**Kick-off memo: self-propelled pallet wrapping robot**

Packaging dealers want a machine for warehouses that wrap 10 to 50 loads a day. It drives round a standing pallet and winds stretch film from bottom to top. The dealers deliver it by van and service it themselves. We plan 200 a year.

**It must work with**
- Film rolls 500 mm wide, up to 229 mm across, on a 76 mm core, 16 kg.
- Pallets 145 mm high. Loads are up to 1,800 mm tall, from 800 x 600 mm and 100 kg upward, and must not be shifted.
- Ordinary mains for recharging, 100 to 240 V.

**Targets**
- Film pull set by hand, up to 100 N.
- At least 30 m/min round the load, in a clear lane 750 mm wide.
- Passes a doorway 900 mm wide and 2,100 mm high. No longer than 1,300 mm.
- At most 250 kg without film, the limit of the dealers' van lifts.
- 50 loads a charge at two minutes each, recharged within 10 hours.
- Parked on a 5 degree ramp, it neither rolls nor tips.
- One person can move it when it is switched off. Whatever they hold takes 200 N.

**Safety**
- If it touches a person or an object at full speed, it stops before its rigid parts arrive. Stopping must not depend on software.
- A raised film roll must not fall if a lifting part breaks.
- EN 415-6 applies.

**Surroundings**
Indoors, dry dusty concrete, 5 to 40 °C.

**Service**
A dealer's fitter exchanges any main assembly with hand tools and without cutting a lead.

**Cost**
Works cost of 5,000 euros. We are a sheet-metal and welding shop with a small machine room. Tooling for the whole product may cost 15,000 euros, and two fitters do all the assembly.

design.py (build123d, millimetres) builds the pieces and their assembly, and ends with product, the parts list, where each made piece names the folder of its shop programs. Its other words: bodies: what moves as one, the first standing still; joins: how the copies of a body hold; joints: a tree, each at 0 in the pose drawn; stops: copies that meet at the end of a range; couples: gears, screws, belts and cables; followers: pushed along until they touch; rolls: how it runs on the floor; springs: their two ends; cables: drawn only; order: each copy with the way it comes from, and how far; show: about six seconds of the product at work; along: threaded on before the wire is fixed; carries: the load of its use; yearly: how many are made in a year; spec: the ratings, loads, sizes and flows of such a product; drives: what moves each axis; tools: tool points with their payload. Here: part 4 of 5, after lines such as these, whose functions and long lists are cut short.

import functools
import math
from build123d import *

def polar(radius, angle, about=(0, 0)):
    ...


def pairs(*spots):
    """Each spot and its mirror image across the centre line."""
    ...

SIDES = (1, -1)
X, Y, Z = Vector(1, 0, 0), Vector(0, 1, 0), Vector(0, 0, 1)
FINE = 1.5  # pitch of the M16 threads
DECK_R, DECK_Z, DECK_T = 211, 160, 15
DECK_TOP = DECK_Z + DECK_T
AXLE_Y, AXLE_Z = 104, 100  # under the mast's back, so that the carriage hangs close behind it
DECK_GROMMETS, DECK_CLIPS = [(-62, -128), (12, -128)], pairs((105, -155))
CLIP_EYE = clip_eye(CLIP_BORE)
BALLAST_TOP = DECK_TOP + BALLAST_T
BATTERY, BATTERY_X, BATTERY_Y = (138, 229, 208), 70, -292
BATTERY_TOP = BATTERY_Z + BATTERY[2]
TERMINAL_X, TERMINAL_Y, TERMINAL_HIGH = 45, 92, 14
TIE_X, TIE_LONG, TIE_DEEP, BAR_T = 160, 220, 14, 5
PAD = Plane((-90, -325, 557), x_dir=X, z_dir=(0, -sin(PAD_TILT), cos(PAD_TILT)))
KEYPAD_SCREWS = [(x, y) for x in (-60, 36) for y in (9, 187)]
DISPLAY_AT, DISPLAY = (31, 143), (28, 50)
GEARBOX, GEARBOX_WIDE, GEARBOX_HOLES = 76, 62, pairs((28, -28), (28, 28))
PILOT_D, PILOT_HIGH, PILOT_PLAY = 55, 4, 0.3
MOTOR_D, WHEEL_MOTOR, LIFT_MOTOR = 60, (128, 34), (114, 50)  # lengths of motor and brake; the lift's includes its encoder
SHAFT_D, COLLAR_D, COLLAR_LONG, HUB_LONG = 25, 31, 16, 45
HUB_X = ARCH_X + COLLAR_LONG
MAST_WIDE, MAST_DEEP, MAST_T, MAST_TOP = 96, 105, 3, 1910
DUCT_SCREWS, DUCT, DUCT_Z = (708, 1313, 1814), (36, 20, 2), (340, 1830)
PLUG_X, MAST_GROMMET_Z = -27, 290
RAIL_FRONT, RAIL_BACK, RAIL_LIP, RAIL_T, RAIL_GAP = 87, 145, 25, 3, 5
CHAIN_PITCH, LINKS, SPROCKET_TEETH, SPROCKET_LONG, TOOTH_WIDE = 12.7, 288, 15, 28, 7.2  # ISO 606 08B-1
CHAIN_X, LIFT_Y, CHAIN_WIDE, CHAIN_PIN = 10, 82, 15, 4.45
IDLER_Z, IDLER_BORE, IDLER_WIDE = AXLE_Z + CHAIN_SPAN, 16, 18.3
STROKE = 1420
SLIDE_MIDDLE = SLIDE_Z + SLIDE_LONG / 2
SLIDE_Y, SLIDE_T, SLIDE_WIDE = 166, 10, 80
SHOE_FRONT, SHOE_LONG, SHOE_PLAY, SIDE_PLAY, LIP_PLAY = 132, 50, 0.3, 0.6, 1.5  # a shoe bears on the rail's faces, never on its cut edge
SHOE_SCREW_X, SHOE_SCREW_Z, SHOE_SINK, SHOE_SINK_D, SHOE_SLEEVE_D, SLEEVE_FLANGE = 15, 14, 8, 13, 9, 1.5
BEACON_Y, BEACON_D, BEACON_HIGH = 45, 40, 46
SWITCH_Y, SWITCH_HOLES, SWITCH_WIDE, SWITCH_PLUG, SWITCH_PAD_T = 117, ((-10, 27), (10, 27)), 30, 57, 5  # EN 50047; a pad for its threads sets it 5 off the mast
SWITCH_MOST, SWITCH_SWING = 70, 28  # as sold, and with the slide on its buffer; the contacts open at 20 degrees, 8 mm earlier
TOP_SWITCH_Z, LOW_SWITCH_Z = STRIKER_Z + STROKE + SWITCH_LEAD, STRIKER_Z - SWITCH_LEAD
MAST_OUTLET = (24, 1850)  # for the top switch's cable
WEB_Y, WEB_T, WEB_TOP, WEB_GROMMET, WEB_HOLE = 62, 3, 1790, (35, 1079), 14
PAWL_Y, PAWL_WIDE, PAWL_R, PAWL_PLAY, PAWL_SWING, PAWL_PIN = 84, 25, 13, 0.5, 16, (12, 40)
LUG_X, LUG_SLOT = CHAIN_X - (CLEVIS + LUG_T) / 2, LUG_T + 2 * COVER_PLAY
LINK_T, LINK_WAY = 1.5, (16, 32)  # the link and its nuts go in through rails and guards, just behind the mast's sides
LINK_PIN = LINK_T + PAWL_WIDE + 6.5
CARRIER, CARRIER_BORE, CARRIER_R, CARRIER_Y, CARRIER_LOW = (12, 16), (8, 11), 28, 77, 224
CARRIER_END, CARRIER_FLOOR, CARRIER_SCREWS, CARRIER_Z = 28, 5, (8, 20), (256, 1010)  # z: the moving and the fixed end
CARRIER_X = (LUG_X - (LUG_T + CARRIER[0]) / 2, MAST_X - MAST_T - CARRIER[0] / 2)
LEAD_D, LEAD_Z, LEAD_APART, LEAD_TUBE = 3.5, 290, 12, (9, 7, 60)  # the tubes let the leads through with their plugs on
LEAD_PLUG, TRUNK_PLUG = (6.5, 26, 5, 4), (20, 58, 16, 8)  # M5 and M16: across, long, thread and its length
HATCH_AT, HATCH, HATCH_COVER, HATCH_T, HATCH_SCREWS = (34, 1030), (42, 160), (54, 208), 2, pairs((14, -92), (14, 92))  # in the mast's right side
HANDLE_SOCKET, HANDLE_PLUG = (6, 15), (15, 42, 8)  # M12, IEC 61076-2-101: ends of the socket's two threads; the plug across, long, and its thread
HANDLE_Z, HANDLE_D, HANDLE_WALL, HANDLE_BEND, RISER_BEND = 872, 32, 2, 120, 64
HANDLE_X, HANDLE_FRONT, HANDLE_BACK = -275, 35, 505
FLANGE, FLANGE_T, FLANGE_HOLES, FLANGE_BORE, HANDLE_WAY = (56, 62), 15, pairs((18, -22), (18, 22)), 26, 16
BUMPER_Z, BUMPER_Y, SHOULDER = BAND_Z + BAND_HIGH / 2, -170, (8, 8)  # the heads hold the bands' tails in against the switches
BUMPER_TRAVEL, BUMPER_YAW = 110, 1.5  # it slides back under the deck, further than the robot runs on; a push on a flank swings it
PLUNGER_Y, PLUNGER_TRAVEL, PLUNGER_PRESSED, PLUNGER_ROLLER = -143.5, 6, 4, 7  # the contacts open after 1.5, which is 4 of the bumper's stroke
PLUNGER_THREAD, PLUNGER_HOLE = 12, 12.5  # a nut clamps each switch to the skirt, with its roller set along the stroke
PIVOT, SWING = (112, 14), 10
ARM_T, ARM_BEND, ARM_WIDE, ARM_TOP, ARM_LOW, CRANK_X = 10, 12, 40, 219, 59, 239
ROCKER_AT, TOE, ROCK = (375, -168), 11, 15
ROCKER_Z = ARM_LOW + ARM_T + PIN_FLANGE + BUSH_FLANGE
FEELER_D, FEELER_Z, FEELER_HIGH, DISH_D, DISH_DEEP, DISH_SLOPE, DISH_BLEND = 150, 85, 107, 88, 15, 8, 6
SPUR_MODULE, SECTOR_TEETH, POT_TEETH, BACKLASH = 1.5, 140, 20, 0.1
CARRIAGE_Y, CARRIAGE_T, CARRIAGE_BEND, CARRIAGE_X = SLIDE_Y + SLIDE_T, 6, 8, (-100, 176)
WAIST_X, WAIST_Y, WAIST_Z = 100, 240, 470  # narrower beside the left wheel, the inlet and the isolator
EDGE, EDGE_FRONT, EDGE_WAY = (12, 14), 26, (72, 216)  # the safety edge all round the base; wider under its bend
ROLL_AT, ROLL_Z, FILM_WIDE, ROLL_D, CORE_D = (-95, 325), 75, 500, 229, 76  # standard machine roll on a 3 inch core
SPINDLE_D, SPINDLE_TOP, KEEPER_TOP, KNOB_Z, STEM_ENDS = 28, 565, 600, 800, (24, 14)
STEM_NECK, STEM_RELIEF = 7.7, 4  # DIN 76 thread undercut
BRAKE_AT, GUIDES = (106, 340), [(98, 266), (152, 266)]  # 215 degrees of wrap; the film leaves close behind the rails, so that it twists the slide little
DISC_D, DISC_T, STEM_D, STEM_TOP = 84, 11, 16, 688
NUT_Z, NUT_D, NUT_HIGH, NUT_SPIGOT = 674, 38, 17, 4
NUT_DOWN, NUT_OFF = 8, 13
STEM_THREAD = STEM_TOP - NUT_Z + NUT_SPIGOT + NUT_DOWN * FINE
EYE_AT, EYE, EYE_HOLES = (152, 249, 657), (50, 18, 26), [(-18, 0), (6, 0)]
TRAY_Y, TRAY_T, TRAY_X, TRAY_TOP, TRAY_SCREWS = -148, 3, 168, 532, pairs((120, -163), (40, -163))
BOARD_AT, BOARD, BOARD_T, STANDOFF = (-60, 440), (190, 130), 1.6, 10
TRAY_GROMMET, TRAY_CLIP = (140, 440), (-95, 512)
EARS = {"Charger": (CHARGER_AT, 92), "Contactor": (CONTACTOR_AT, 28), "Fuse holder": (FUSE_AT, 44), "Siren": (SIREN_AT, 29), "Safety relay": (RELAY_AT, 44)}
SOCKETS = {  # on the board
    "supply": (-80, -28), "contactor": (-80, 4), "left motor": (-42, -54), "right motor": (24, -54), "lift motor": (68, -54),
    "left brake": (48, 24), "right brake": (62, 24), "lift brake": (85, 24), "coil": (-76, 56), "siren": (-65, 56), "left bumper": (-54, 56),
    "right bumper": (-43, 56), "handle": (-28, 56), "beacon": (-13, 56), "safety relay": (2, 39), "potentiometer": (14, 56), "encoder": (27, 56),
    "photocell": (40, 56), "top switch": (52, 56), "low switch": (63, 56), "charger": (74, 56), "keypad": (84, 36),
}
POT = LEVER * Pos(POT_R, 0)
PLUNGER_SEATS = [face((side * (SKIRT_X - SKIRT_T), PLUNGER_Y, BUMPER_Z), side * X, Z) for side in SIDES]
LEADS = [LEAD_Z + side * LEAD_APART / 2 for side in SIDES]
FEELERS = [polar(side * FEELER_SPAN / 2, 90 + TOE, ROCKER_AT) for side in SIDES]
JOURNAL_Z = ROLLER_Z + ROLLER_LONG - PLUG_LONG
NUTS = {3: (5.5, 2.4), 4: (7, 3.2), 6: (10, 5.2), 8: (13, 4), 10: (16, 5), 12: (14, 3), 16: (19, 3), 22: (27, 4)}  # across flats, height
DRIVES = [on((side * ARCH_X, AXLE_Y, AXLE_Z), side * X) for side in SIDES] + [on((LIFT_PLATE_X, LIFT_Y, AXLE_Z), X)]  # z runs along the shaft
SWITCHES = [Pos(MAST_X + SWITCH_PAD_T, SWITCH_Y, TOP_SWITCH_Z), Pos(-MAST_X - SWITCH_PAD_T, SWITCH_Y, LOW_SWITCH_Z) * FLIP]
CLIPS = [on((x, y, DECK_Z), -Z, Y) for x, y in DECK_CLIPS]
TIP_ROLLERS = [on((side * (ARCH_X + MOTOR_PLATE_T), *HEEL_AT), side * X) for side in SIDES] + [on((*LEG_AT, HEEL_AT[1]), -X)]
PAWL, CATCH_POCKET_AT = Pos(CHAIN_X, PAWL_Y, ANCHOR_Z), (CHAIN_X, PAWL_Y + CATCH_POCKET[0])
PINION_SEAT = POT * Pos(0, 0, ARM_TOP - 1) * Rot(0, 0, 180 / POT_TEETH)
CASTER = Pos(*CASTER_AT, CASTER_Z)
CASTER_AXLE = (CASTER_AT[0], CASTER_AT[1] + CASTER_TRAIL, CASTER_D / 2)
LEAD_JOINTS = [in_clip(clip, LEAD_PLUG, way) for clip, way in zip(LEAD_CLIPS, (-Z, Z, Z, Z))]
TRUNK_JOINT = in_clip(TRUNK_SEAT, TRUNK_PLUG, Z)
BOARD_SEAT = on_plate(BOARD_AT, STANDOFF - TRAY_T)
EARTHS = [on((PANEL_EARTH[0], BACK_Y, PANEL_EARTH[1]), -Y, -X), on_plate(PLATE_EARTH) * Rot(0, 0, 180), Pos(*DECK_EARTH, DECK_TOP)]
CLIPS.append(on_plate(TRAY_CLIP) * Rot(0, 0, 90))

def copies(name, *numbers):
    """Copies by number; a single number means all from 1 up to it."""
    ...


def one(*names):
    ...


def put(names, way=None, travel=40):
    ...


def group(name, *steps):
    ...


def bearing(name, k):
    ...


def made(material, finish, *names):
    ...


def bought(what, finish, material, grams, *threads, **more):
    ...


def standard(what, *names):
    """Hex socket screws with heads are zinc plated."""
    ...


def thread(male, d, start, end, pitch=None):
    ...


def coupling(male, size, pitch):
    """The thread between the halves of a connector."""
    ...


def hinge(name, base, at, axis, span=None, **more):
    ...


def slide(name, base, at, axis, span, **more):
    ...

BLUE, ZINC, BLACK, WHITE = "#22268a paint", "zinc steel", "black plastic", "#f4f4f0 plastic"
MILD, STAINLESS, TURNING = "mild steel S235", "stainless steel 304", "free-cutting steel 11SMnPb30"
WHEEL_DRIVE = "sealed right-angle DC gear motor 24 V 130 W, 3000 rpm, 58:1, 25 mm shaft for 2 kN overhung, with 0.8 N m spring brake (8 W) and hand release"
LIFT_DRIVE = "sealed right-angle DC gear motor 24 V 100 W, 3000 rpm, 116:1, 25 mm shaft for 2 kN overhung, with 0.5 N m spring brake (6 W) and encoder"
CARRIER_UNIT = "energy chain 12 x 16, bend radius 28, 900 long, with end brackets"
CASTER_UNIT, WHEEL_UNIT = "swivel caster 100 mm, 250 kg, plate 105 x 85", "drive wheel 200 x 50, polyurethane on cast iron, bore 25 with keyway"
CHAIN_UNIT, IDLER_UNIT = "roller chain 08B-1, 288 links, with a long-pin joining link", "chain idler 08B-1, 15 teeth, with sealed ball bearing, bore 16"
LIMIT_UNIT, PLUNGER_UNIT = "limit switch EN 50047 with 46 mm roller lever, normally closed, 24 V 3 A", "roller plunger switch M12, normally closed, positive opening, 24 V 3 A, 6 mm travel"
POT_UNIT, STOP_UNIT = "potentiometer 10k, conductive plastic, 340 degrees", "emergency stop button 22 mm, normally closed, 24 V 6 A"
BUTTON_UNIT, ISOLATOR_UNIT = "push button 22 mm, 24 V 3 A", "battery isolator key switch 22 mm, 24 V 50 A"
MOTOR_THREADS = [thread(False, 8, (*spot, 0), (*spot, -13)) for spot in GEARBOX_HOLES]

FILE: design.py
SHAFT_THREADS = [thread(False, 8, (0, 0, COLLAR_LONG + hub - 0.5), (0, 0, COLLAR_LONG + hub - 18.5)) for hub in (HUB_LONG, SPROCKET_LONG)]
CARRIER_THREADS = [
    [thread(False, 4, *((x + CARRIER[0] / 2 - deep, CARRIER_Y, z + up) for deep in (0, CARRIER_FLOOR))) for up in CARRIER_SCREWS] for x, z in zip(CARRIER_X, CARRIER_Z)
]
BARREL = thread(True, 22, (0, 0, 0), (0, 0, -16), 1)

pieces = {
    **made("ABS", WHITE, "Hood"),
    **made(MILD, BLUE, "Deck", "Skirt", "Wheel guard", "Nose plate", "Bumper block", "Left rear panel", "Right rear panel", "Keypad plate"),
    **made(MILD, BLUE, "Mast", "Mast foot", "Mast cap", "Nut plate", "Switch pad", "Handle tube", "Handle flange", "Button box", "Box lid", "Handlebar"),
    **made(MILD, BLUE, "Feeler arm", "Rocker", "Pivot hub", "Slide plate", "Chain lug", "Carriage frame", "Carriage head", "Striker", "Spindle pad"),
    **made(MILD, BLUE, "Wheel motor plate", "Lift motor plate", "Mast web", "Catch block", "Catch cheek", "Caster pad", "Roller leg"),
    **made(MILD, BLUE, "Hatch cover", "Photocell bracket"),
    **made("structural steel S355", ZINC, "Catch pawl"),
    **made(MILD, ZINC, "Idler fork", "Brake plate"),
    **made(MILD, ZINC, "Battery bar", "Pot bracket", "Sector"),
    **made("galvanised steel DX51D", ZINC, "Electrical plate", "Gear pan"),
    **made("aluminium 5052-H32", "aluminium", "Cable duct", "Left chain guard", "Right chain guard"),
    **made(STAINLESS, STAINLESS, "Rail", "Inner band", "Outer band", "Band pad", "Bumper tongue"),
    **made("steel C45", "blackened steel", "Pivot pin"),
    **made(TURNING, ZINC, "Spacer", "End washer", "Feeler axle", "Stop post", "Arm post", "Anchor post"),
    **made(TURNING, "blackened steel", "Keeper stem"),
    **made(TURNING, ZINC, "Lower journal", "Upper journal", "Brake disc", "Tension nut"),
    **made("aluminium 6061-T6", "aluminium", "Bearing housing", "Brake tube", "Guide tube", "Guide shaft", "Spindle"),
    **made("HDPE", WHITE, "Shoe"),
    **made("acetal (POM)", WHITE, "Feeler wheel", "Roll seat", "Roll keeper"),
    **made("brass C360", "brass", "Pot pinion"),
    **made("cast iron", "dark grey paint", "Ballast"),
    **made(MILD, "dark grey paint", "Counterweight"),
    **made("rubber NBR", "black rubber", "Brake sleeve"),
    **made("TPE", "black rubber", "Stop sleeve"),
    **made("foam", "grey rubber", "Keypad gasket"),
    **made("spring steel", "steel", "Bumper spring", "Feeler spring", "Brake spring", "Catch spring"),
    **made("FR4", "green", "Control board"),
    **standard("ISO4762 M4x8", "Unit screw", "Earth screw"),
    **standard("ISO4762 M4x35", "Switch screw"),
    **standard("ISO4762 M5x12", "Bracket screw"),
    **standard("ISO4762 M6x14", "Sector screw", "Plate screw"),
    **standard("ISO4762 M6x25", "Handle screw"),
    **standard("ISO4762 M8x16", "Caster screw", "Carriage screw"),
    **standard("ISO4762 M8x20", "Motor screw", "Wheel screw", "Belt screw"),
    **standard("ISO4762 M8x30", "Tension screw"),
    **standard("ISO4762 M8x45", "Stop screw"),
    **standard("ISO4762 M10x25", "Foot screw"),
    **standard("ISO4762 M10x30", "Spindle screw"),
    **standard("ISO4762 M10x35", "Weight screw"),
    **standard("ISO4762 M10x40", "Ballast screw"),
    **standard("ISO7380 M4x6", "Lid screw"),
    **standard("ISO7380 M4x8", "Duct screw", "Hatch screw"),
    **standard("ISO7380 M4x12", "Lug screw"),
    **standard("ISO7380 M4x16", "Keypad screw"),
    **standard("ISO7380 M5x8", "Clip screw"),
    **standard("ISO7380 M5x12", "Hood screw", "Pan screw", "Brake plate screw"),
    **standard("ISO7380 M6x10", "Tab screw"),
    **standard("ISO7380 M6x12", "Panel screw", "Head screw"),
    **standard("ISO7380 M6x16", "Guide screw"),
    **standard("ISO7380 M8x16", "End screw"),
    **standard("ISO10642 M4x8", "Carrier screw"),
    **standard("ISO10642 M4x10", "Rail screw"),
    **standard("ISO10642 M5x16", "Housing screw"),
    **standard("ISO10642 M6x20", "Arm post screw"),
    **standard("ISO10642 M6x25", "Shoe screw"),
    **standard("ISO10642 M8x20", "Axle screw", "Lift motor screw"),
    **standard("ISO10642 M8x25", "Post screw"),
    **standard("ISO7045 M3x6", "Board screw"),
    **standard("ISO7045 M3x10", "Inlet screw"),
    **standard("ISO7045 M3x25", "Photocell screw"),
    **standard("ISO4026 M4x6", "Pot screw"),
    **standard("ISO4026 M6x16", "Jack screw"),
    **standard("ISO10511 M3", "Inlet nut", "Photocell nut"),
    **standard("ISO10511 M4", "Link nut", "Keypad nut", "Earth nut", "Clip nut"),
    **standard("ISO7040 M6", "Tie nut"),
    **standard("CLINCH M4", "Duct nut", "Rail nut", "Lid nut", "Unit nut", "Hatch nut"),
    **standard("CLINCH M6", "Tab nut"),
    **standard("STUD M4x12", "Earth stud", "Clip stud"),
    **standard("ISO7089 M5", "Keypad washer"),
    **standard("ISO4035 M10x0.75", "Pot nut"),
    **standard("ISO7089 M8", "Belt washer"),
    **standard("ISO2338 4x8", "Drive pin"),
    **standard("ISO2338 8x24", "Rocker stop", "Deck dowel"),
    **standard("ISO2338 6x16", "Carriage dowel"),
    **standard("ISO2338 12x40", "Catch pin"),
    **standard("ISO2338 16x30", "Idler pin"),
    **standard(f"ROD M6x{TIE_LONG}", "Tie rod"),
    **standard("STANDOFF M3x10", "Standoff"),
    **standard("BEARING 6005", "Roll bearing", "Roll bearing ring"),
    **standard("BEARING 6004", "Brake bearing", "Brake bearing ring"),
    **standard("BEARING 6002", "Feeler bearing", "Feeler bearing ring"),
    **standard("BEARING 6001", "Guide bearing", "Guide bearing ring"),
    "Shoulder screw": bought("shoulder screw 8 x 8, M6, head and thread to ISO 7379", "stainless steel", STAINLESS, 11, thread(True, 6, (0, 0, 0), (0, 0, -9.5))),
    "Roller screw": bought("shoulder screw ISO 7379 10 x 16, M8", "stainless steel", STAINLESS, 24, thread(True, 8, (0, 0, 0), (0, 0, -13))),
    "Tip roller": bought("nylon roller 30 x 15, plain bore 10, 70 kg", WHITE, "PA6", 11),
    "Key": bought("parallel key DIN 6885 A 8x7x18", "steel", "steel C45", 7),
    "Wheel key": bought("parallel key DIN 6885 A 8x7x32", "steel", "steel C45", 13),
    "Disc key": bought("parallel key DIN 6885 A 5x5x16", "steel", "steel C45", 3),
    "Bush": bought("flanged sintered bronze bush 20 x 24 x 16", "bronze", "sintered bronze", 21),
    "Deck grommet": bought("rubber grommet for a 26 mm hole in 15 mm plate", "black rubber", "rubber EPDM", 4),
    "Grommet": bought("rubber grommet for a 26 mm hole in 2 to 3 mm sheet", "black rubber", "rubber EPDM", 2),
    "Web grommet": bought("rubber grommet for a 14 mm hole in 3 mm sheet", "black rubber", "rubber EPDM", 0.6),
    "Box grommet": bought("rubber grommet for a 16 mm hole in 2 mm sheet", "black rubber", "rubber EPDM", 1),
    "Carriage grommet": bought("rubber grommet for a 16 mm hole in 6 mm plate", "black rubber", "rubber EPDM", 1.5),
    "Cable clip": bought("nylon P-clip for 4 to 5 mm cable, M5", BLACK, "PA6", 0.6),
    "Lead clip": bought("nylon P-clip 6.5 mm, M5", BLACK, "PA6", 0.7),
    "Trunk clip": bought("nylon P-clip 20 mm, M5", BLACK, "PA6", 1.5),
    "Lead tube": bought("nylon tube 9 x 7, 60 long", BLACK, "PA6", 2),
    "Lead socket": bought("cable socket M5, 3 poles, keyed, 60 V 1 A", BLACK, "TPU", 2, coupling(False, LEAD_PLUG, 0.5)),
    "Lead plug": bought("cable plug M5, 3 poles, keyed, 60 V 1 A", BLACK, "TPU", 2, coupling(True, LEAD_PLUG, 0.5)),
    "Trunk socket": bought("cable socket M16, 19 poles, keyed, with boot, 60 V 3 A", "nickel", "zinc", 40, coupling(False, TRUNK_PLUG, 0.75)),
    "Trunk plug": bought("cable plug M16, 19 poles, keyed, with boot, 60 V 3 A", "nickel", "zinc", 40, coupling(True, TRUNK_PLUG, 0.75)),
    "Handle socket": bought(
        "panel socket M12, 8 poles, keyed, rear-mounted, 30 V 2 A", "nickel", "zinc", 20,
        thread(True, HANDLE_WAY, (0, 0, HANDLE_SOCKET[0]), (0, 0, -2), FINE), thread(True, 12, (0, 0, HANDLE_SOCKET[1]), (0, 0, HANDLE_SOCKET[0]), 1),
    ),

    "Socket nut": bought("panel nut M16x1.5", "nickel", "brass C360", 3, thread(False, HANDLE_WAY, (0, 0, 0), (0, 0, NUTS[HANDLE_WAY][1]), FINE)),
    "Handle plug": bought("cable plug M12, 8 poles, keyed, 30 V 2 A", BLACK, "TPU", 15, thread(False, 12, (0, 0, -HANDLE_PLUG[2]), (0, 0, 0), 1)),
    "Small grommet": bought("rubber grommet for a 10 mm hole", "black rubber", "rubber EPDM", 0.4),
    "Blanking plug": bought("blind rubber grommet for a 14 mm hole", "black rubber", "rubber EPDM", 1.5),
    "Shoe sleeve": bought("flanged threaded insert M6, knurled, 9 x 26", ZINC, "steel", 8, thread(False, 6, (0, 0, 0), (0, 0, SLIDE_Y - SHOE_FRONT - SHOE_SINK))),
    "Lock washer": bought("wedge-lock washer M8", ZINC, "steel", 1.5),
    "Earth washer": bought("serrated lock washer DIN 6798 A M4", ZINC, "spring steel", 0.2),
    "Earth lug": bought("crimp ring lug M4, 1.5 mm2", "tin", "copper", 0.8),
    "Buffer": bought("rubber buffer 20 x 20 with M6 stud", "black rubber", "rubber NR", 12, thread(True, 6, (0, 0, 0), (0, 0, -8))),
    "Wheel motor": bought(WHEEL_DRIVE, "black paint", "steel", 4200, *MOTOR_THREADS),
    "Wheel motor shaft": bought(WHEEL_DRIVE, "steel", "steel", 370, SHAFT_THREADS[0]),
    "Lift motor": bought(LIFT_DRIVE, "black paint", "steel", 4100, *MOTOR_THREADS),
    "Lift motor shaft": bought(LIFT_DRIVE, "steel", "steel", 300, SHAFT_THREADS[1]),
    "Wheel centre": bought(WHEEL_UNIT, "grey paint", "cast iron", 3100),
    "Tyre": bought(WHEEL_UNIT, "#30302e rubber", "TPU", 500),
    "Caster plate": bought(CASTER_UNIT, ZINC, "steel", 500),
    "Caster fork": bought(CASTER_UNIT, ZINC, "steel", 550),
    "Caster wheel": bought(CASTER_UNIT, "#30302e rubber", "TPU", 280),
    "Sprocket": bought("sprocket 08B-1, 15 teeth, bore 25 with keyway", "blackened steel", "steel C45", 300),
    "Idler": bought(IDLER_UNIT, "blackened steel", "steel C45", 170),
    "Idler ring": bought(IDLER_UNIT, "steel", "bearing steel 100Cr6", 35),
    "Chain": bought(CHAIN_UNIT, "blackened steel", "steel", 2550),
    "Joining link": bought(
        "long-pin joining link 08B-1, M4", "blackened steel", "steel", 9, *(thread(True, 4, (x, 0, LINK_T + PAWL_WIDE - 1), (x, 0, LINK_PIN)) for x, _ in pairs((CHAIN_PITCH / 2, 0))),
    ),
    "Energy chain": bought(CARRIER_UNIT, BLACK, "PA6-GF30", 120, *CARRIER_THREADS[1]),
    "Energy chain end": bought(CARRIER_UNIT, BLACK, "PA6-GF30", 5, *CARRIER_THREADS[0]),
    "Wave washer": bought("bearing preload wave washer 46 x 39, 5 high when free, 40 N at 3", "steel", "spring steel", 4),
    "Feeler belt": bought("endless flat belt, polyurethane, 47 x 2.5 x 855", "#1c4796 plastic", "TPU", 120),
    "Film roll": bought("stretch film roll 500 x 229 on a 76 mm core", "#dfe3e6 plastic", "LDPE", 16000, prop=True),
    "Knob": bought("lobe knob 62 mm, M10", BLACK, "PA6", 45, thread(False, 10, (0, 0, 0), (0, 0, 17))),
    "Grip": bought("handlebar grip for 25 mm tube", "black rubber", "TPE", 35),
    "Brake lining": bought("friction disc 84 x 32 x 5, with two holes for drive pins", "#3a342c plastic", "phenolic laminate", 38),
    "Battery": bought("sealed AGM lead-acid battery 12 V 55 Ah", "#2b2b2d plastic", "ABS", 17500),
    "Charger": bought("battery charger 100-240 V to 24 V 8 A, 230 W, fused, with drive lock-out", "aluminium", "aluminium", 1100),
    "Contactor": bought("DC contactor 24 V 80 A, coil 7 W", BLACK, "PBT-GF30 V0", 220),
    "Fuse holder": bought("bolt-down fuse 30 A 32 V in its holder", BLACK, "PBT-GF30 V0", 60),
    "Safety relay": bought("safety relay 24 V 2 W for an 8k2 safety edge, with monitored reset, contacts 3 A", "#e8c020 plastic", "PA6 V0", 150),
    "Siren": bought("piezo siren 24 V 0.5 W", BLACK, "ABS", 35),
    "Beacon": bought("amber LED beacon 24 V 2 W, M16 stem", "#ff6a10 plastic", "PC", 50, thread(True, 16, (0, 0, 0), (0, 0, -14), FINE)),
    "Limit switch": bought(LIMIT_UNIT, BLACK, "PBT-GF30", 70),
    "Switch lever": bought(LIMIT_UNIT, "blackened steel", "steel", 25),
    "Bumper switch": bought(PLUNGER_UNIT, BLACK, "PBT-GF30", 26, thread(True, PLUNGER_THREAD, (0, 0, 6), (0, 0, 0), 1)),
    "Switch plunger": bought(PLUNGER_UNIT, "steel", "steel", 5),
    "Switch nut": bought("panel nut M12x1", "nickel", "brass C360", 1.5, thread(False, PLUNGER_THREAD, (0, 0, 0), (0, 0, NUTS[PLUNGER_THREAD][1]), 1)),
    "Safety edge": bought("self-adhesive safety edge 12 x 14, made to shape, with 8k2 end resistor, 5 V", "black rubber", "TPE", 170),
    "Potentiometer": bought(POT_UNIT, "#24508c plastic", "PBT-GF30", 16, thread(True, 10, (0, 0, 8), (0, 0, 0), 0.75)),
    "Pot shaft": bought(POT_UNIT, "stainless steel", STAINLESS, 8),
    "Photocell": bought("diffuse photocell 24 V, NPN, 1.5 m", BLACK, "ABS", 35),
    "Stop button": bought(STOP_UNIT, "chrome", "zinc", 45, BARREL),
    "Stop mushroom": bought(STOP_UNIT, "#c81428 plastic", "PA6", 15),
    "Drive button": bought(BUTTON_UNIT, "chrome", "zinc", 40, BARREL),
    "Drive button cap": bought(BUTTON_UNIT, BLACK, "PA6", 4),
    "Isolator": bought(ISOLATOR_UNIT, BLACK, "PBT-GF30 V0", 45, BARREL),
    "Isolator key": bought(ISOLATOR_UNIT, "#c81428 plastic", "PA6", 6),
    "Button nut": bought("panel nut M22x1", "chrome", "brass C360", 8, thread(False, 22, (0, 0, 0), (0, 0, 4), 1)),
    "Mains inlet": bought("appliance inlet IEC 60320 C14, 250 V 10 A, with fuse", BLACK, "PA6 V0", 14),
    "Membrane keypad": bought("self-adhesive membrane keypad, 12 keys, 5 V", "#dcdad6 plastic", "PET", 22),
    "Display": bought("backlit LCD module with keypad encoder, 5 V, I2C", "#1478ff plastic", "glass", 25),
}
pieces["Ballast"]["threads"] = [thread(False, 6, (*spot, BALLAST_TOP), (*spot, BALLAST_TOP - TIE_DEEP)) for spot in pairs((TIE_X, BATTERY_Y)) + TRAY_SCREWS]
pieces["Keeper stem"]["threads"] = [thread(True, 10, (0, 0, 0), (0, 0, STEM_ENDS[0] - STEM_RELIEF))]
pieces["Roll keeper"]["threads"] = [thread(False, 10, (0, 0, KEEPER_TOP - ROLL_Z - FILM_WIDE), (0, 0, 0))]
pieces["Upper journal"]["threads"] = [thread(True, STEM_D, (0, 0, STEM_TOP - JOURNAL_Z), (0, 0, STEM_TOP - JOURNAL_Z - STEM_THREAD), FINE)]
pieces["Tension nut"]["threads"] = [thread(False, STEM_D, (0, 0, 0), (0, 0, NUT_HIGH + NUT_SPIGOT), FINE)]


def wheel_body(k):
    return [f"{name}-{k}" for name in ("Wheel motor shaft", "Wheel key", "Wheel centre", "Tyre", "End washer", "Lock washer", "Wheel screw")]


bodies = {
    "frame": ["Deck-1"],
    "left wheel": wheel_body(1),
    "right wheel": wheel_body(2),
    "lift shaft": [*one("Lift motor shaft", "Key", "Sprocket"), "End washer-3", "Lock washer-3", "Wheel screw-3"],
    "idler": ["Idler-1"],
    "caster": ["Caster fork-1"],
    "caster wheel": ["Caster wheel-1"],
    "left heel": ["Tip roller-1"],
    "right heel": ["Tip roller-2"],
    "toe": ["Tip roller-3"],
    "lift": [
        *one("Slide plate", "Chain lug", "Catch block", "Catch cheek", "Catch pin", "Catch spring", "Energy chain end"), *copies("Lug screw", 2),
        *one("Carriage frame", "Carriage head", "Spindle", "Spindle screw", "Spacer", "Roll bearing ring", "Photocell bracket", "Photocell"),
        "Brake plate-1", *copies("Brake plate screw", 3), *copies("Shoe", 4), *copies("Shoe screw", 8),
        *copies("Shoe sleeve", 8), *copies("Carriage dowel", 2), *copies("Striker", 2), *copies("Carriage screw", 4), *copies("Head screw", 2),
        *copies("Bearing housing", 2), *copies("Housing screw", 6),
        *copies("Brake bearing", 2), *copies("Guide shaft", 2), *copies("Guide bearing ring", 4), *copies("Guide screw", 4), *copies("Photocell screw", 2),
        *copies("Photocell nut", 2), *copies("Clip screw", 4, 5), *one("Carriage grommet", "Spindle pad", "Safety edge"),
        *copies("Lead tube", 2), *copies("Lead clip", 2), *copies("Lead socket", 2), *copies("Lead plug", 2),
    ],
    "catch": [*one("Catch pawl", "Joining link"), *copies("Link nut", 2)],
    "film roll": [*one("Roll seat", "Roll bearing", "Wave washer", "Film roll", "Roll keeper", "Keeper stem", "Knob"), "Brake lining-2", *copies("Drive pin", 3, 4)],
    "brake roller": [
        *one("Brake tube", "Brake sleeve", "Lower journal", "Upper journal", "Disc key", "Brake disc", "Brake lining", "Brake spring"),
        *copies("Drive pin", 2), *copies("Brake bearing ring", 2),
    ],
    "tension nut": ["Tension nut-1"],
    "entry roller": ["Guide tube-1", *copies("Guide bearing", 1, 3)],
    "exit roller": ["Guide tube-2", *copies("Guide bearing", 2, 4)],
    "feeler": [
        *one("Feeler arm", "Pivot hub", "Sector", "Arm post", "Arm post screw", "Rocker stop", "Axle screw"),
        *copies("Bush", 2), *copies("Sector screw", 2), "Pivot pin-2", "End washer-5", "End screw-2",
    ],
    "potentiometer": one("Pot shaft", "Pot pinion", "Pot screw"),
    "rocker": [
        *one("Rocker", "Belt screw", "Belt washer"), "Pivot hub-2", "Axle screw-2", *copies("Bush", 3, 4), *copies("Feeler axle", 2),
        *copies("Feeler bearing ring", 4), *copies("End washer", 6, 7), *copies("End screw", 3, 4), *copies("Feeler belt", 2),
    ],
    "rear feeler wheel": ["Feeler wheel-1", *copies("Feeler bearing", 1, 3)],
    "front feeler wheel": ["Feeler wheel-2", *copies("Feeler bearing", 2, 4)],
    "bumper": [*one("Inner band", "Outer band"), *copies("Band pad", 2), *copies("Bumper tongue", 2)],
    "left plunger": ["Switch plunger-1"],
    "right plunger": ["Switch plunger-2"],
    "top lever": ["Switch lever-1"],
    "low lever": ["Switch lever-2"],
}

# MIG fillets on the steel frames; the bumper's bands, pads and tongues are TIG welded
welds = [
    *(("Deck-1", part) for part in [*one("Skirt", "Lift motor plate", "Caster pad", "Roller leg"), *copies("Wheel motor plate", 2), *copies("Wheel guard", 2)]),
    *zip(copies("Wheel motor plate", 2), copies("Wheel guard", 2)), *(("Skirt-1", part) for part in copies("Bumper block", 2) + copies("Nose plate", 2)),
    *(("Mast-1", part) for part in one("Mast foot", "Mast cap", "Mast web", "Nut plate") + copies("Switch pad", 2)), one("Mast web", "Mast foot"),
    one("Slide plate", "Chain lug"), one("Chain lug", "Catch block"), one("Catch block", "Catch cheek"),
    one("Handle tube", "Handle flange"), one("Handle tube", "Button box"), one("Button box", "Handlebar"),
    one("Feeler arm", "Pivot hub"), ("Rocker-1", "Pivot hub-2"), *(("Carriage frame-1", part) for part in [*copies("Striker", 2), "Spindle pad-1"]),
    *((strip, pad) for strip in one("Inner band", "Outer band") for pad in copies("Band pad", 2)), *(("Inner band-1", part) for part in copies("Bumper tongue", 2)),
]
presses = [
    one("Catch pin", "Chain lug"), one("Catch pin", "Catch cheek"), *zip(copies("Drive pin", 4), 2 * one("Brake disc") + 2 * one("Roll seat")),
    *zip(copies("Feeler bearing", 4), copies("Feeler wheel", 2) * 2), *zip(copies("Feeler bearing ring", 4), copies("Feeler axle", 2) * 2),
    *zip(copies("Guide bearing", 4), copies("Guide tube", 2) * 2), *zip(copies("Guide bearing ring", 4), copies("Guide shaft", 2) * 2),
    *zip(copies("Brake bearing", 2), copies("Bearing housing", 2)), *zip(copies("Brake bearing ring", 2), one("Lower journal", "Upper journal")),
    one("Roll bearing ring", "Spindle"), one("Lower journal", "Brake tube"), one("Upper journal", "Brake tube"),
    *zip(copies("Bush", 4), copies("Pivot hub", 1, 1, 2, 2)), one("Rocker stop", "Feeler arm"), one("Idler pin", "Idler fork"), one("Idler pin", "Idler ring"),
    *((part, "Electrical plate-1") for part in [*copies("Standoff", 6), *copies("Unit nut", 10), "Earth stud-2"]), one("Earth stud", "Left rear panel"),
    *zip(copies("Rail nut", 12), 6 * one("Left chain guard") + 6 * one("Right chain guard")), *((part, "Cable duct-1") for part in copies("Duct nut", 3)),
    *((part, "Mast-1") for part in copies("Tab nut", 2) + copies("Hatch nut", 4)), *((part, "Button box-1") for part in copies("Lid nut", 4)),
    *((part, "Handlebar-1") for part in copies("Grip", 2)), one("Clip stud", "Hatch cover"), *zip(copies("Shoe sleeve", 8), copies("Shoe", 1, 2, 1, 2, 3, 4, 3, 4)),
    *((part, "Deck-1") for part in copies("Deck dowel", 2)), *((part, "Slide plate-1") for part in copies("Carriage dowel", 2) + copies("Lead tube", 2)),
]
snaps = [
    *((part, "Deck-1") for part in copies("Deck grommet", 2)), ("Grommet-2", "Electrical plate-1"), one("Box grommet", "Button box"), one("Web grommet", "Mast web"),
    *((part, "Mast-1") for part in one("Grommet", "Blanking plug", "Small grommet")), one("Carriage grommet", "Carriage frame"),
]
clamps = [*zip(copies("Lead clip", 4), copies("Lead socket", 4)), one("Trunk clip", "Trunk socket")]
glued = [
    one("Brake sleeve", "Brake tube"), one("Safety edge", "Carriage frame"), one("Membrane keypad", "Keypad plate"),
    one("Display", "Keypad plate"), *zip(copies("Stop sleeve", 2), copies("Stop post", 2)),
]
# The batteries stand in the ballast's pocket, and the bar and its two nuts clamp them there
resting = [one("Film roll", "Roll seat"), one("Roll keeper", "Film roll"), *((part, "Ballast-1") for part in copies("Battery", 2))]

joints = [
    hinge("left wheel", "frame", (HUB_X, AXLE_Y, AXLE_Z), X),
    hinge("right wheel", "frame", (-HUB_X, AXLE_Y, AXLE_Z), X),
    hinge("caster", "frame", CASTER.position, Z),
    hinge("caster wheel", "caster", CASTER_AXLE, X),
    *(hinge(name, "frame", place.position, X) for name, place in zip(("left heel", "right heel", "toe"), TIP_ROLLERS)),
    slide("lift", "frame", (0, RAIL_BACK, SLIDE_MIDDLE), Z, (0, STROKE)),
    hinge("lift shaft", "frame", (CHAIN_X, LIFT_Y, AXLE_Z), X),
    hinge("idler", "frame", (CHAIN_X, LIFT_Y, IDLER_Z), X),
    hinge("catch", "lift", PAWL.position, -X, (0, PAWL_SWING), holds_by="load"),
    hinge("film roll", "lift", (*ROLL_AT, ROLL_Z), Z, holds_by=["Brake lining-2", "Spindle pad-1"]),
    hinge("brake roller", "lift", (*BRAKE_AT, ROLL_Z), Z, holds_by=one("Brake lining", "Brake plate")),
    {**hinge("tension nut", "brake roller", (*BRAKE_AT, NUT_Z), Z, (-360 * NUT_DOWN, 360 * NUT_OFF), comes_out=True), "type": "screw", "pitch": FINE},
    *(hinge(name, "lift", (*spot, ROLL_Z), Z) for name, spot in zip(("entry roller", "exit roller"), GUIDES)),
    hinge("feeler", "frame", (*PIVOT, ARM_TOP), Z, (-SWING, SWING), holds_by="load"),
    hinge("potentiometer", "frame", PINION_SEAT.position, Z),
    hinge("rocker", "feeler", (*ROCKER_AT, ROCKER_Z), Z, (-ROCK, ROCK), holds_by="load"),
    *(hinge(name, "rocker", (*spot, FEELER_Z), Z) for name, spot in zip(("rear feeler wheel", "front feeler wheel"), FEELERS)),
    # A push on a flank swings it about the screws on that side, which is a turn with 6 mm of slide
    {
        **hinge("bumper", "frame", (0, BUMPER_Y, BUMPER_Z), Y), "type": "turn-slide", "about": list(Z),
        "range": {"slide": [0, BUMPER_TRAVEL], "turn": [-BUMPER_YAW, BUMPER_YAW]}, "after": {"bumper.slide": 6},
    },
    *(slide(name, "frame", seat.origin, -seat.z_dir, (0, PLUNGER_TRAVEL)) for name, seat in zip(("left plunger", "right plunger"), PLUNGER_SEATS)),
    hinge("top lever", "frame", SWITCHES[0].position, X, (0, SWITCH_MOST)),
    hinge("low lever", "frame", SWITCHES[1].position, -X, (-SWITCH_SWING, SWITCH_MOST - SWITCH_SWING)),
]

couples = [
    {"follows": "lift shaft", "drive": "lift", "ratio": 360 / (SPROCKET_TEETH * CHAIN_PITCH), "between": one("Sprocket", "Joining link"), "belt": "Chain-1"},
    {"follows": "idler", "drive": "lift shaft", "between": one("Idler", "Sprocket"), "belt": "Chain-1"},
    {"follows": "potentiometer", "drive": "feeler", "ratio": -SECTOR_TEETH / POT_TEETH, "between": one("Pot pinion", "Sector")},
    {"follows": "rear feeler wheel", "drive": "front feeler wheel", "between": copies("Feeler wheel", 2), "belt": "Feeler belt-1"},
]


def drive_unit(k, out, motor, screws, key, hub):
    """A gear motor rises into its plate's slot and slides onto its pilot; then its shaft takes key, hub, washers and screw."""
    return [
        {"put": motor, "path": [list(-out * (PILOT_HIGH + 1)), [0, 0, -150]]}, put(screws, out, 25), put(key, Z * out.X, 15), put(hub, out, 70),
        put(f"End washer-{k}", out), put(f"Lock washer-{k}", out), put(f"Wheel screw-{k}", out),
    ]


def wheel_unit(k, out):
    motor, screws = [f"Wheel motor-{k}", f"Wheel motor shaft-{k}"], copies("Motor screw", *range(4 * k - 3, 4 * k + 1))
    return drive_unit(k, out, motor, screws, f"Wheel key-{k}", [f"Wheel centre-{k}", f"Tyre-{k}"])


def feeler_wheel_unit(k):
    return group(
        f"feeler wheel {k}", put(f"Feeler wheel-{k}"), put(bearing("Feeler bearing", k), -Z), put(f"Feeler axle-{k}", -Z, 110),
        put(bearing("Feeler bearing", k + 2), Z), put(f"End washer-{k + 5}", Z), put(f"End screw-{k + 2}", Z),
    )


def guide_roller(k):
    return group(f"guide roller {k}", put(f"Guide tube-{k}"), put(bearing("Guide bearing", k), -Z), put(f"Guide shaft-{k}", Z, 580), put(bearing("Guide bearing", k + 2), Z))


def housing_unit(k, way):
    """The bearing is pressed into its housing by the outer ring, and then onto the journal by the inner one."""
    return [group(f"housing {k}", put(f"Bearing housing-{k}"), put(bearing("Brake bearing", k), -way)), put(f"@housing {k}", way, 100)]


def shoe_unit(k, way, *sleeves):
    return [group(f"shoe {k}", put(f"Shoe-{k}"), put(copies("Shoe sleeve", *sleeves), -Y)), put(f"@shoe {k}", way)]


def clipped_socket(k, way):
    return group(f"lead socket {k}", put(f"Lead socket-{k}"), put(f"Lead clip-{k}", way, 25))


PAD_UP = PAD.z_dir
# Screws in tapped holes and clinch nuts go in with medium thread lock; the faces under the earth washers are masked bare
order = [
    group(
        "chassis", put("Deck-1"), put(one("Caster pad", "Roller leg", "Lift motor plate"), -Z), put("Wheel motor plate-1", X, 80), put("Wheel motor plate-2", -X, 80),
        put(copies("Wheel guard", 2), Z, 180), put("Skirt-1", -Z, 130), put(copies("Nose plate", 2), -Z, 60), put("Bumper block-1", X), put("Bumper block-2", -X),
    ),
    put("@chassis"), put(copies("Tip roller", 3), -Z), put("Roller screw-1", X, 80), put(copies("Roller screw", 2, 3), -X, 80),
    put(copies("Deck grommet", 2) + copies("Deck dowel", 2), Z), put(one("Pivot pin", "Anchor post", "Counterweight"), Z), put(copies("Post screw", 2) + copies("Weight screw", 2), -Z),
    put(copies("Cable clip", 2), -Z), put(copies("Clip screw", 2), -Z), put("Earth washer-3", Z), put("Earth lug-3", Z), put("Earth screw-1", Z),
    *drive_unit(3, X, one("Lift motor", "Lift motor shaft"), copies("Lift motor screw", 4), "Key-1", "Sprocket-1"), *wheel_unit(1, X), *wheel_unit(2, -X),
    *({"put": [f"Bumper switch-{k}", f"Switch plunger-{k}"], "path": [[-80 * side, 0, 0], [0, 0, -150]]} for k, side in enumerate(SIDES, 1)),
    put("Switch nut-1", X), put("Switch nut-2", -X),
    put(one("Caster plate", "Caster fork", "Caster wheel"), -Z, 150), put(copies("Caster screw", 4), -Z),
    group(
        "bumper", put("Inner band-1"), put(copies("Bumper tongue", 2), Y), put("Band pad-1", X), put("Band pad-2", -X), put("Outer band-1", Z, 110),
    ),
    put(copies("Bumper spring", 2), -Z, 60), put("@bumper", -Y, 420), put(copies("Shoulder screw", 2), X), put(copies("Shoulder screw", 3, 4), -X),
    group(
        "mast",
        group(
            "mast frame", put("Mast-1"), put("Tab nut-1", -X, 20), put(["Tab nut-2", *copies("Hatch nut", 4)], X, 20), put("Nut plate-1", Y, 120),
            put("Mast web-1", Y, 70), put("Mast foot-1", -Z), put("Mast cap-1", Z), put("Switch pad-1", X), put("Switch pad-2", -X),
        ),
        # The mast's harness is tied into the duct on the bench; its branches are picked up through the hatch
        put("@mast frame"), group("duct", put("Cable duct-1"), put(copies("Duct nut", 3), Y)),
        put("@duct", -Z, DUCT_Z[1] - DECK_TOP), put(copies("Duct screw", 3), -Y), put(one("Blanking plug", "Grommet"), -Y),
        {"put": ["Handle socket-1"], "path": [[30, 0, 0], [0, 0, HATCH_AT[1] - HANDLE_Z], [-80, 0, 0]]}, put("Socket nut-1", -X),
        group("trunk socket", put("Trunk socket-1"), put("Trunk clip-1", Z)), put("@trunk socket", -Y), put("Clip screw-6", -Y),
        put("Small grommet-1", X), put("Web grommet-1", Y), put("Buffer-1", Z), put("Buffer-2", -Z), put("Beacon-1", Z),
        group("idler", put(one("Idler", "Idler ring")), put("Idler fork-1", Z, 90), put("Idler pin-1", X)),
        put("@idler", Y, 110), put(copies("Tension screw", 2), Z),
    ),
    put("@mast", Z), put(copies("Foot screw", 4), Z),
    group(
        "slide",
        group("slide frame", put("Slide plate-1"), put("Chain lug-1", -Y), put("Catch block-1", X), put("Catch cheek-1", X)),
        put("@slide frame"), put(copies("Carriage dowel", 2), Y), put("Catch spring-1", -Z), put("Catch pawl-1", -Z, 60), put("Catch pin-1", X, 45),
        *shoe_unit(1, X, 1, 3), *shoe_unit(2, -X, 2, 4), *shoe_unit(3, X, 5, 7), *shoe_unit(4, -X, 6, 8),
        put(copies("Shoe screw", 8), Y), put(copies("Lead tube", 2), Y, 60),
        put(one("Energy chain", "Energy chain end"), -Y), put(copies("Lug screw", 2), X, 15),
        group("left guard", put("Left chain guard-1"), put(copies("Rail nut", 6), -X, 15)), put("@left guard", X, 60), put("Rail-1", X),
        group("right guard", put("Right chain guard-1"), put(copies("Rail nut", *range(7, 13)), X, 15)), put("@right guard", -X, 60), put("Rail-2", -X),
    ),
    put("@slide", Y, 110), put(copies("Rail screw", 6) + copies("Carrier screw", 2), X), put(copies("Rail screw", *range(7, 13)), -X),
    group(
        "hatch", put("Hatch cover-1"), put("Clip stud-1", -X), clipped_socket(3, Z), put("@lead socket 3", X), clipped_socket(4, Z), put("@lead socket 4", X),
        put("Clip nut-1", X), put(copies("Lead plug", 3, 4), Z, 15),
    ),
    put("@hatch", -X), put(copies("Hatch screw", 4), -X),
    # The open chain is drawn round both sprockets with a wire, its ends are joined in the pawl through the rails, and then it is tensioned
    {"put": ["Chain-1"], "in_place": "threaded"}, put("Joining link-1", X, 60), put(copies("Link nut", 2), -X, 50), put(copies("Jack screw", 2), Z),
    put("Gear pan-1", -Z, 120), put(copies("Pan screw", 2), Y),
    put(["Limit switch-1", "Switch lever-1"], X), put(copies("Switch screw", 2), X), put(["Limit switch-2", "Switch lever-2"], -X), put(copies("Switch screw", 3, 4), -X),
    put(copies("Stop post", 2), Z), put(copies("Stop screw", 2), Z, 50), put(copies("Stop sleeve", 2), Z),
    group(
        "feeler",
        group("arm", put("Feeler arm-1"), put("Pivot hub-1", -Z)),
        put("@arm"), put("Bush-1", -Z), put(["Bush-2", "Rocker stop-1", "Arm post-1", "Pivot pin-2"], Z), put(one("Arm post screw", "Axle screw"), -Z),
        put("Sector-1", Z), put(copies("Sector screw", 2), Z),
    ),
    put("@feeler", Z, 100), put("End washer-4", Z), put("End screw-1", Z), put("Feeler spring-1", Z),
    group(
        "potentiometer", put(one("Potentiometer", "Pot shaft")), put("Pot bracket-1", Z), put("Pot nut-1", Z), put("Pot pinion-1", Z),
        put("Pot screw-1", PINION_SEAT.y_axis.direction, 15),
    ),
    put("@potentiometer", POT.x_axis.direction), put(copies("Bracket screw", 2), Z),
    group(
        "rocker",
        group("rocker frame", put("Rocker-1"), put("Pivot hub-2", Z)),
        put("@rocker frame"), put("Bush-3", -Z), put("Bush-4", Z), feeler_wheel_unit(1), put("@feeler wheel 1", Z), put("Axle screw-2", -Z),
    ),
    put("@rocker", Z, 100), put("End washer-5", Z, 8), put("End screw-2", Z, 100),
    # The endless belts are slipped over both wheels, and the front axle is then drawn out in its slot
    feeler_wheel_unit(2), put("@feeler wheel 2", Z, 120), {"put": copies("Feeler belt", 2), "in_place": "wound"}, put("Belt washer-1", -Z), put("Belt screw-1", -Z),
    put("Ballast-1", Z, 60), put(copies("Ballast screw", 3), Z, 70),
    group(
        "electrics", put("Electrical plate-1"), put([*copies("Standoff", 6), *copies("Unit nut", 10), "Earth stud-2"], -Y), put("Control board-1", Y),
        put(copies("Board screw", 6), Y), put([*one(*EARS), "Earth washer-2", "Grommet-2", "Cable clip-3"], Y), put("Earth lug-2", Y),
        put([*copies("Unit screw", 10), "Earth nut-2", "Clip screw-3"], Y),
    ),
    put("@electrics", Z, 60), put(copies("Plate screw", 4), Z), put("Trunk plug-1", Z),
    put(copies("Battery", 2), Z, 60), put(copies("Tie rod", 2), Z), put("Battery bar-1", Z), put(copies("Tie nut", 2), Z),
    group(
        "socket panel", put("Left rear panel-1"), put(one("Earth stud", "Isolator", "Isolator key", "Mains inlet"), Y, 50), put("Button nut-5", -Y, 50),
        put(copies("Inlet screw", 2), Y), put([*copies("Inlet nut", 2), "Earth washer-1"], -Y), put("Earth lug-1", -Y), put("Earth nut-1", -Y),
    ),
    put("@socket panel", Y, 110), put("Right rear panel-1", Y, 110), put(copies("Panel screw", 4), Y), put("Tab screw-1", X), put("Tab screw-2", -X),
    group(
        "carriage",
        group("carriage frame", put("Carriage frame-1"), put(copies("Striker", 2), -Y), put("Spindle pad-1", Z)),
        put("@carriage frame"), put("Carriage grommet-1", Z),
        clipped_socket(1, -Z), put("@lead socket 1", Y), clipped_socket(2, Z), put("@lead socket 2", Y), put(copies("Clip screw", 4, 5), Y),
        group(
            "brake roller", put("Brake tube-1"), put("Brake sleeve-1", Z, 530), put("Lower journal-1", -Z), put("Upper journal-1", Z),
            *housing_unit(1, -Z), *housing_unit(2, Z),
        ),
        put("@brake roller", Z), put(copies("Housing screw", 3), -Z),
        guide_roller(1), guide_roller(2), put("@guide roller 1", Z), put("@guide roller 2", Z), put(copies("Guide screw", 2), -Z),
        put("Carriage head-1", Z, 150), put(copies("Housing screw", 4, 5, 6), Z), put(copies("Head screw", 2), -Y),
        put("Brake plate-1", Z, 90), put(copies("Brake plate screw", 3), Z), put("Photocell bracket-1", Z), put(copies("Guide screw", 3, 4), Z),
        group("disc", put("Brake disc-1"), put(copies("Drive pin", 2), -Z)),
        put("Brake lining-1", Z, 90), put("Disc key-1", Y, 10), put("@disc", Z, 90), put("Brake spring-1", Z, 70), put("Tension nut-1", Z),
        put("Photocell-1", Z), put(copies("Photocell screw", 2), -Y, 26), put(copies("Photocell nut", 2), Y),
        group("spindle", put("Spindle-1"), put(bearing("Roll bearing", 1), -Z), put("Spacer-1", -Z)),
        group("roll seat", put("Roll seat-1"), put(copies("Drive pin", 3, 4), -Z), put("Wave washer-1", Z, 60)),
        put("Brake lining-2", Z), put("@roll seat", Z), put("@spindle", Z, 70), put("Spindle screw-1", -Z), put("Safety edge-1", -Z),
    ),
    put("@carriage", Y, 100), put(copies("Carriage screw", 4), Y), put("Lead plug-1", -Z, 15), put("Lead plug-2", Z, 15),
    put("Film roll-1", Z, 520),
    group("keeper", put("Roll keeper-1"), put("Keeper stem-1", Z), put("Knob-1", Z)),
    put("@keeper", Z, 60),
    group(
        "handle",
        group("box", put("Button box-1"), put(copies("Lid nut", 2), Y, 15), put(copies("Lid nut", 3, 4), -Y, 15)),
        group("handle frame", put("Handle tube-1"), put("Handle flange-1", X), put("@box", Z), put("Handlebar-1", X, 280)),
        put("@handle frame"), put("Box grommet-1", Z), put("Grip-1", X, 100), put("Grip-2", -X, 100),
        group(
            "lid", put("Box lid-1"), put([*one("Stop button", "Stop mushroom"), *copies("Drive button", 3), *copies("Drive button cap", 3)], Z, 50),
            put(copies("Button nut", 4), -Z, 50),
        ),
        put("@lid", Z, 70), put(copies("Lid screw", 2), -Y), put(copies("Lid screw", 3, 4), Y),
    ),
    # The handle's lead has a hand's length to spare, which is pushed back into the tube behind its plug
    put("Handle plug-1", -X), put("@handle", -X, 60), put(copies("Handle screw", 4), -X, 30),
    group(
        "hood", put("Hood-1"),
        group("keypad", put("Keypad plate-1"), put("Membrane keypad-1", PAD_UP), put("Display-1", -PAD_UP)),
        put("Keypad gasket-1", PAD_UP), put(copies("Keypad washer", 4), PAD_UP), put("@keypad", PAD_UP), put(copies("Keypad screw", 4), PAD_UP),
        put("Cable clip-4", -PAD_UP, 15), put(copies("Keypad nut", 4), -PAD_UP, 15),
    ),
    {"put": ["@hood"], "path": [[0, 0, 80], [0, -700, 0]]}, put(copies("Hood screw", 2), X), put(copies("Hood screw", 3, 4), -X),
]


def cable(d, finish, *points):
    """A smooth run through points on the frame, or (body, point); its ends point along the first and the last leg."""
    owners = [p[0] if isinstance(p[0], str) else "frame" for p in points]
    spots = [Vector(*(p[1] if isinstance(p[0], str) else p)) for p in points]
    legs = [(b - a).normalized() if u == v else Vector() for a, b, u, v in zip(spots, spots[1:], owners, owners[1:])]
    ways = [legs[0], *((a + b).normalized() for a, b in zip(legs, legs[1:])), legs[-1]]
    return {"d": d, "finish": finish, "through": [[body, list(spot), list(way)] for body, spot, way in zip(owners, spots, ways)]}


def socket(name, out=30):
    """From a plug on the board, straight out."""
    return [tuple((BOARD_SEAT * Pos(*SOCKETS[name], z)).position) for z in (BOARD_T + 6, out)]


def through_deck(k, dx, dy):
    """From behind the charger, down through a grommet."""
    x, y = DECK_GROMMETS[k]
    return [(x + dx, y + dy + 56, 290), (x + dx, y + dy + 38, 240), (x + dx, y + dy, 195), (x + dx, y + dy, DECK_Z - 2)]


def into_tail(k, across, up):
    """Into the end cap of a gear motor."""
    x, y = (DRIVES[k] * Pos(0, 0, -GEARBOX_WIDE / 2)).position.X + across, DRIVES[k].position.Y - GEARBOX / 2 - sum(LIFT_MOTOR if k == 2 else WHEEL_MOTOR)
    return [(x, y - 12, AXLE_Z + up), (x, y, AXLE_Z + up)]


def into_plunger(k):
    return [tuple(PLUNGER_SEATS[k].from_local_coords((0, 0, z))) for z in (-44, -30)]


def tail(joint, size, half, dx=0, dy=0, reach=12):
    """Straight out of the back of a connector's plug (half 1) or socket (half -1)."""
    return [tuple((joint * Pos(dx, dy, half * (size[1] + out))).position) for out in (0, reach)]


def into_trunk(dx, dz):
    """From the board's side, down into the trunk plug."""
    x, y, z = tail(TRUNK_JOINT, TRUNK_PLUG, 1, dx, dz)[1]
    return [(x, y - 20, z + 22), *tail(TRUNK_JOINT, TRUNK_PLUG, 1, dx, dz)[::-1]]


def into_mast(dx, dz, lane, top):
    """From the trunk socket through the bush in the mast's face, and up the duct."""
    z = MAST_GROMMET_Z + dz
    return [
        *tail(TRUNK_JOINT, TRUNK_PLUG, -1, dx, dz), (dx - 4, -30, z + 28), (dx, -12, z), (dx, 9, z), (lane, 26, 320), (lane, 12, 380), (lane, 12, 440),
        (lane, 12, top - 40), (lane, 12, top),
    ]


def clipped(clip, way, reach=14):
    """Through a cable clip's eye, heading that way."""
    eye = (clip * Pos(CLIP_EYE[0], 0, CLIP_EYE[1])).position
    return [tuple(eye + way * along) for along in (-reach, 0, reach)]


def lifted(*points):
    return [("lift", point) for point in points]


def to_hatch(k):
    """From the duct to a socket on the hatch cover."""
    end, before = tail(LEAD_JOINTS[k + 2], LEAD_PLUG, -1)
    return [(-2, 29, HATCH_AT[1] - 90), (-24, 32 + 6 * k, HATCH_AT[1] - 58), before, end]

def to_carriage(k):
    """From a plug on the hatch cover, before the lift chain to the web, round the energy chain, and through a tube of the lug."""
    side, (moving, fixed), z = SIDES[k], CARRIER_X, LEADS[k]
    y, (web_x, web_z) = CARRIER_Y - side * 2.5, WEB_GROMMET
    bend = [polar(CARRIER_R, -45 * step, (moving + CARRIER_R, CARRIER_LOW)) for step in range(5)]
    return [
        *tail(LEAD_JOINTS[k + 2], LEAD_PLUG, 1), (-28, 32 + 2 * side, web_z + 22), (-6, 29 + 2 * side, web_z + 18),
        (16 + 2 * side, 29 + 2 * side, web_z + 6), (web_x - 3 - 2 * side, 42, web_z), (web_x - 2 * side, 56, web_z), (web_x - 2 * side, 65, web_z),
        (web_x + 1 - side, y - 1, web_z - 9), (fixed - 2, y, web_z - 24), (fixed - 2, y, CARRIER_Z[1] + CARRIER_END), (fixed - 2, y, CARRIER_Z[1]),
        (fixed, y, CARRIER_Z[1] - 40), (fixed, y, CARRIER_Z[1] - 80),
        *lifted((fixed, y, CARRIER_LOW + 20), *((u, y, v) for u, v in bend), (moving - 2, y, CARRIER_Z[0]), (moving - 2, y, CARRIER_Z[0] + CARRIER_END)),
        *lifted((moving - 2, y + 4, z + 14), (moving - 1, y + 16, z + 17), (LUG_X - 7, 107, z + 5), (LUG_X, 121, z), (LUG_X, 135, z), (LUG_X, SLIDE_Y, z), (LUG_X, CARRIAGE_Y + 10, z)),
    ]


def coiled(x, y, z, turns=12, radius=15, pitch=6):
    """A spiral lead along +x."""
    return [(x + pitch * k / 4, *polar(radius, 270 + 90 * k, (y, z))) for k in range(4 * turns + 3)]


def lug_end(k, out=0):
    return tuple((EARTHS[k] * Pos(15 + out, 0, 2.8 + out / 4)).position)


def terminal(x):
    return (x, BATTERY_Y + TERMINAL_Y, BATTERY_TOP + TERMINAL_HIGH)


RED, DARK, GREY, EARTH = "red rubber", "black rubber", "grey rubber", "green rubber"
POLES = [side * (BATTERY_X + TERMINAL_X * end) for side in SIDES for end in SIDES]  # plus, link, minus, link
BUSH_X, BUSH_Z = TRAY_GROMMET
DISPLAY_PLUG = tuple(PAD.from_local_coords((KEYPAD_SCREWS[3][0] - CLIP_EYE[0], DISPLAY_AT[1] + 18, -6)))

# Supply rails
#   24 V, 22 A, 35 A peak: two 12 V 55 Ah batteries in series, through the 30 A fuse and the isolator to the board's XT60 plug, one 4 mm2 lead a pole.
#   24 V drive rail, 20 A: from the board through the contactor and back to the three H-bridges (80 V MOSFETs with shunts), with a 30 V suppressor.
#   24 V control rail, 3 A fuse on the board: safety relay, coil, three brakes, beacon, siren.
#   5 V and 12 V, 1 A each: the board's converters, for processor, potentiometer and keypad, and for the gate drivers.
#   100 to 240 V, 2.5 A: fused inlet to the charger, which gives 24 V 8 A to the fuse's stud and the battery's minus post, on 4 mm2 leads.
#   Earth runs from the inlet to a stud on its panel, to a stud on the electrical plate, and to a screw in the deck.
# Drivers and inputs
#   Each wheel motor (7 A, 12 A peak) and the lift motor (6 A, 9 A peak) has an H-bridge, an XT30 plug and a two-core 1.5 mm2 cable.
#   Each brake, the contactor's coil, beacon and siren has a low-side switch and a cable of its own; the wheel brakes lift only with the contactor.
#   Potentiometer, limit switches, lift encoder, drive buttons, relay state and charger lock-out each have an input; the keypad is on I2C.
# Stop chain
#   Stop button, both bumper switches and the safety relay lie in series with the coil and all three brakes, so each of them cuts the drive rail
#   and closes the brakes without the processor. The relay watches the safety edge's 8k2 end resistor, so a broken lead stops it too, and it stays
#   open until the reset button is pressed and let go; that button feeds nothing but the relay's monitored input. A robot that stands against an
#   obstacle is pulled back by its handle, with both brakes released at their knobs. The processor also shorts the motors as soon as the chain opens.
# The keypad's spiral lead draws out to 1.2 m, so that it is plugged in, or pulled, with the hood 700 forward of its place.
cables = [
    cable(6, RED, terminal(POLES[1]), (POLES[1] - 8, -200, 425), (0, -200, 432), (POLES[3] + 8, -200, 425), terminal(POLES[3])),
    cable(6, RED, terminal(POLES[0]), (130, -187, 428), (BUSH_X + 4, -162, BUSH_Z - 4), (BUSH_X + 4, -140, BUSH_Z - 4), (154, -114, 422), (163, -116, 398), (153, -128, 386), (137, -133, 385)),
    cable(6, DARK, terminal(POLES[2]), (-80, -225, 437), (60, -225, 446), (118, -200, 446), (BUSH_X - 5, -162, BUSH_Z), (BUSH_X - 5, -140, BUSH_Z), (115, -95, 430), (50, -85, 415), *socket("supply")[::-1]),
    cable(6, RED, (63, -133, 385), (44, -112, 380), (60, -60, 388), (140, 10, 402), (160, 60, 407), (160, 100, 407)),
    cable(6, RED, (166, 100, 413), (166, 55, 414), (135, -10, 416), (45, -65, 416), *socket("supply")[::-1]),
    cable(6, RED, *socket("contactor"), (34, -80, 464), (52, -68, 482), (68, -76, 490), (73, -95, 490)),
    cable(6, RED, *socket("contactor"), (38, -65, 450), (88, -62, 478), (97, -95, 490)),
    cable(4, GREY, *socket("coil"), (40, -105, 480), (64, -122, 462)),
    cable(4, GREY, *socket("siren"), (30, -60, 470), (50, -70, 330), (66, -108, 278), (89, -128, 274)),
    cable(5, GREY, *socket("safety relay"), (-45, -64, 450), (40, -58, 365), (72, -80, 335), (76, -104, 332)),
    cable(7, DARK, *socket("left motor"), (-4, -82, 355), *through_deck(1, 5, 1), (40, -140, 128), (95, -138, 110), *into_tail(0, 0, 8)),
    cable(7, DARK, *socket("right motor"), (-74, -82, 360), *through_deck(0, -5, 0), (-78, -140, 132), (-102, -136, 113), *into_tail(1, 0, 8)),
    cable(7, DARK, *socket("lift motor"), (-100, -66, 368), (-20, -60, 340), *through_deck(1, -5, -3), (10, -142, 134), (11, -164, 118), (3, -183, 112), (-14, -188, 109), (-31, -178, 108), (-37, -158, 108), *into_tail(2, 4, 8)),
    cable(4, GREY, *socket("left brake"), (-90, -62, 430), (-5, -56, 350), *through_deck(1, 4, -6), (36, -148, 120), (92, -142, 95), *into_tail(0, 0, -10)),
    cable(4, GREY, *socket("right brake"), (-112, -60, 430), (-72, -60, 350), *through_deck(0, -2, -7), (-74, -150, 122), (-102, -140, 95), *into_tail(1, 0, -10)),
    cable(4, GREY, *socket("lift brake"), (-130, -56, 430), (-64, -54, 350), *through_deck(0, 4, -5), (-57, -146, 132), (-52, -148, 112), *into_tail(2, -10, 2)),
    cable(4, GREY, *socket("encoder"), (-80, -48, 460), (-54, -50, 350), *through_deck(0, 6, 2), (-52, -142, 138), (-45, -156, 108), *into_tail(2, 0, -10)),
    cable(4, GREY, *socket("left bumper"), (2, -58, 450), (10, -60, 350), *through_deck(1, -1, 7), (28, -126, 143), *clipped(CLIPS[0], X), (140, -144, 132), *into_plunger(0)),
    cable(4, GREY, *socket("right bumper"), (-30, -58, 450), (-58, -60, 350), *through_deck(0, 0, 7), (-72, -134, 144), *clipped(CLIPS[1], -X), (-140, -144, 132), *into_plunger(1)),
    cable(4, GREY, *socket("potentiometer"), (-50, -52, 440), (30, -70, 300), (46, -112, 240), (56, -134, 205), (72, -127, 196), (77, -112, 196)),
    cable(4, GREY, *socket("low switch"), (-120, -50, 470), (-95, 20, 385), (-70, 80, LOW_SWITCH_Z - SWITCH_PLUG), tuple((SWITCHES[1] * Pos(SWITCH_WIDE / 2, -7, SWITCH_PLUG)).position)),
    # From the board to the trunk plug
    cable(4, GREY, *socket("beacon"), (-35, -70, 515), *into_trunk(-4, -5)),
    cable(4, DARK, *socket("top switch"), (-75, -70, 512), *into_trunk(2, -5)),
    cable(LEAD_D, DARK, *socket("photocell"), (-62, -72, 518), *into_trunk(4, 4)),
    cable(LEAD_D, DARK, (76, -104, 322), (66, -76, 326), (42, -48, 390), (24, -46, 500), *into_trunk(6, -1)),
    cable(6, GREY, *socket("handle"), (-24, -72, 518), *into_trunk(-4, 4)),
    # The mast's harness
    cable(4, GREY, *into_mast(-4, -5, -6, 1835), (-2, 34, 1870), (0, BEACON_Y, 1890), (0, BEACON_Y, MAST_TOP)),
    cable(
        4, DARK, *into_mast(2, -5, -1, 1805), (3, 15, 1833), (18, 22, 1848), (36, *MAST_OUTLET), (50, *MAST_OUTLET), (62, 38, 1858),
        (66, 80, 1893), tuple((SWITCHES[0] * Pos(SWITCH_WIDE / 2, -7, SWITCH_PLUG)).position),
    ),
    cable(LEAD_D, DARK, *into_mast(4, 4, 10, 900), *to_hatch(0)),
    cable(LEAD_D, DARK, *into_mast(6, -1, 4, 900), *to_hatch(1)),
    cable(6, GREY, *into_mast(-4, 4, -12, 780), (-2, 26, 826), (-2, HANDLE_FRONT - 2, 856), (-20, HANDLE_FRONT, HANDLE_Z), (-30, HANDLE_FRONT, HANDLE_Z)),
    # The two flexing leads
    cable(LEAD_D, DARK, *to_carriage(0), *lifted((LUG_X, 203, 320), (LUG_X, 192, 420), *tail(LEAD_JOINTS[0], LEAD_PLUG, 1)[::-1])),
    cable(LEAD_D, DARK, *to_carriage(1), *lifted((6, 202, 276), (60, 194, 236), *tail(LEAD_JOINTS[1], LEAD_PLUG, 1)[::-1])),
    cable(
        LEAD_D, DARK, *lifted(*tail(LEAD_JOINTS[0], LEAD_PLUG, -1), (LUG_X + 1, 191, 590), (18, 208, 628), (60, 234, 650)),
        *lifted(*((EYE_AT[0] - EYE[0] / 2 - out, EYE_AT[1] - EYE[1] / 2, EYE_AT[2]) for out in (20, 0))),
    ),
    cable(
        LEAD_D, DARK, *lifted(*tail(LEAD_JOINTS[1], LEAD_PLUG, -1), (EDGE_WAY[0], 204, 90), (*EDGE_WAY, 58), (*EDGE_WAY, 44)),
        *lifted((EDGE_WAY[0] + 6, EDGE_WAY[1], 34), (WAIST_X - EDGE[0], EDGE_WAY[1], 32)),
    ),
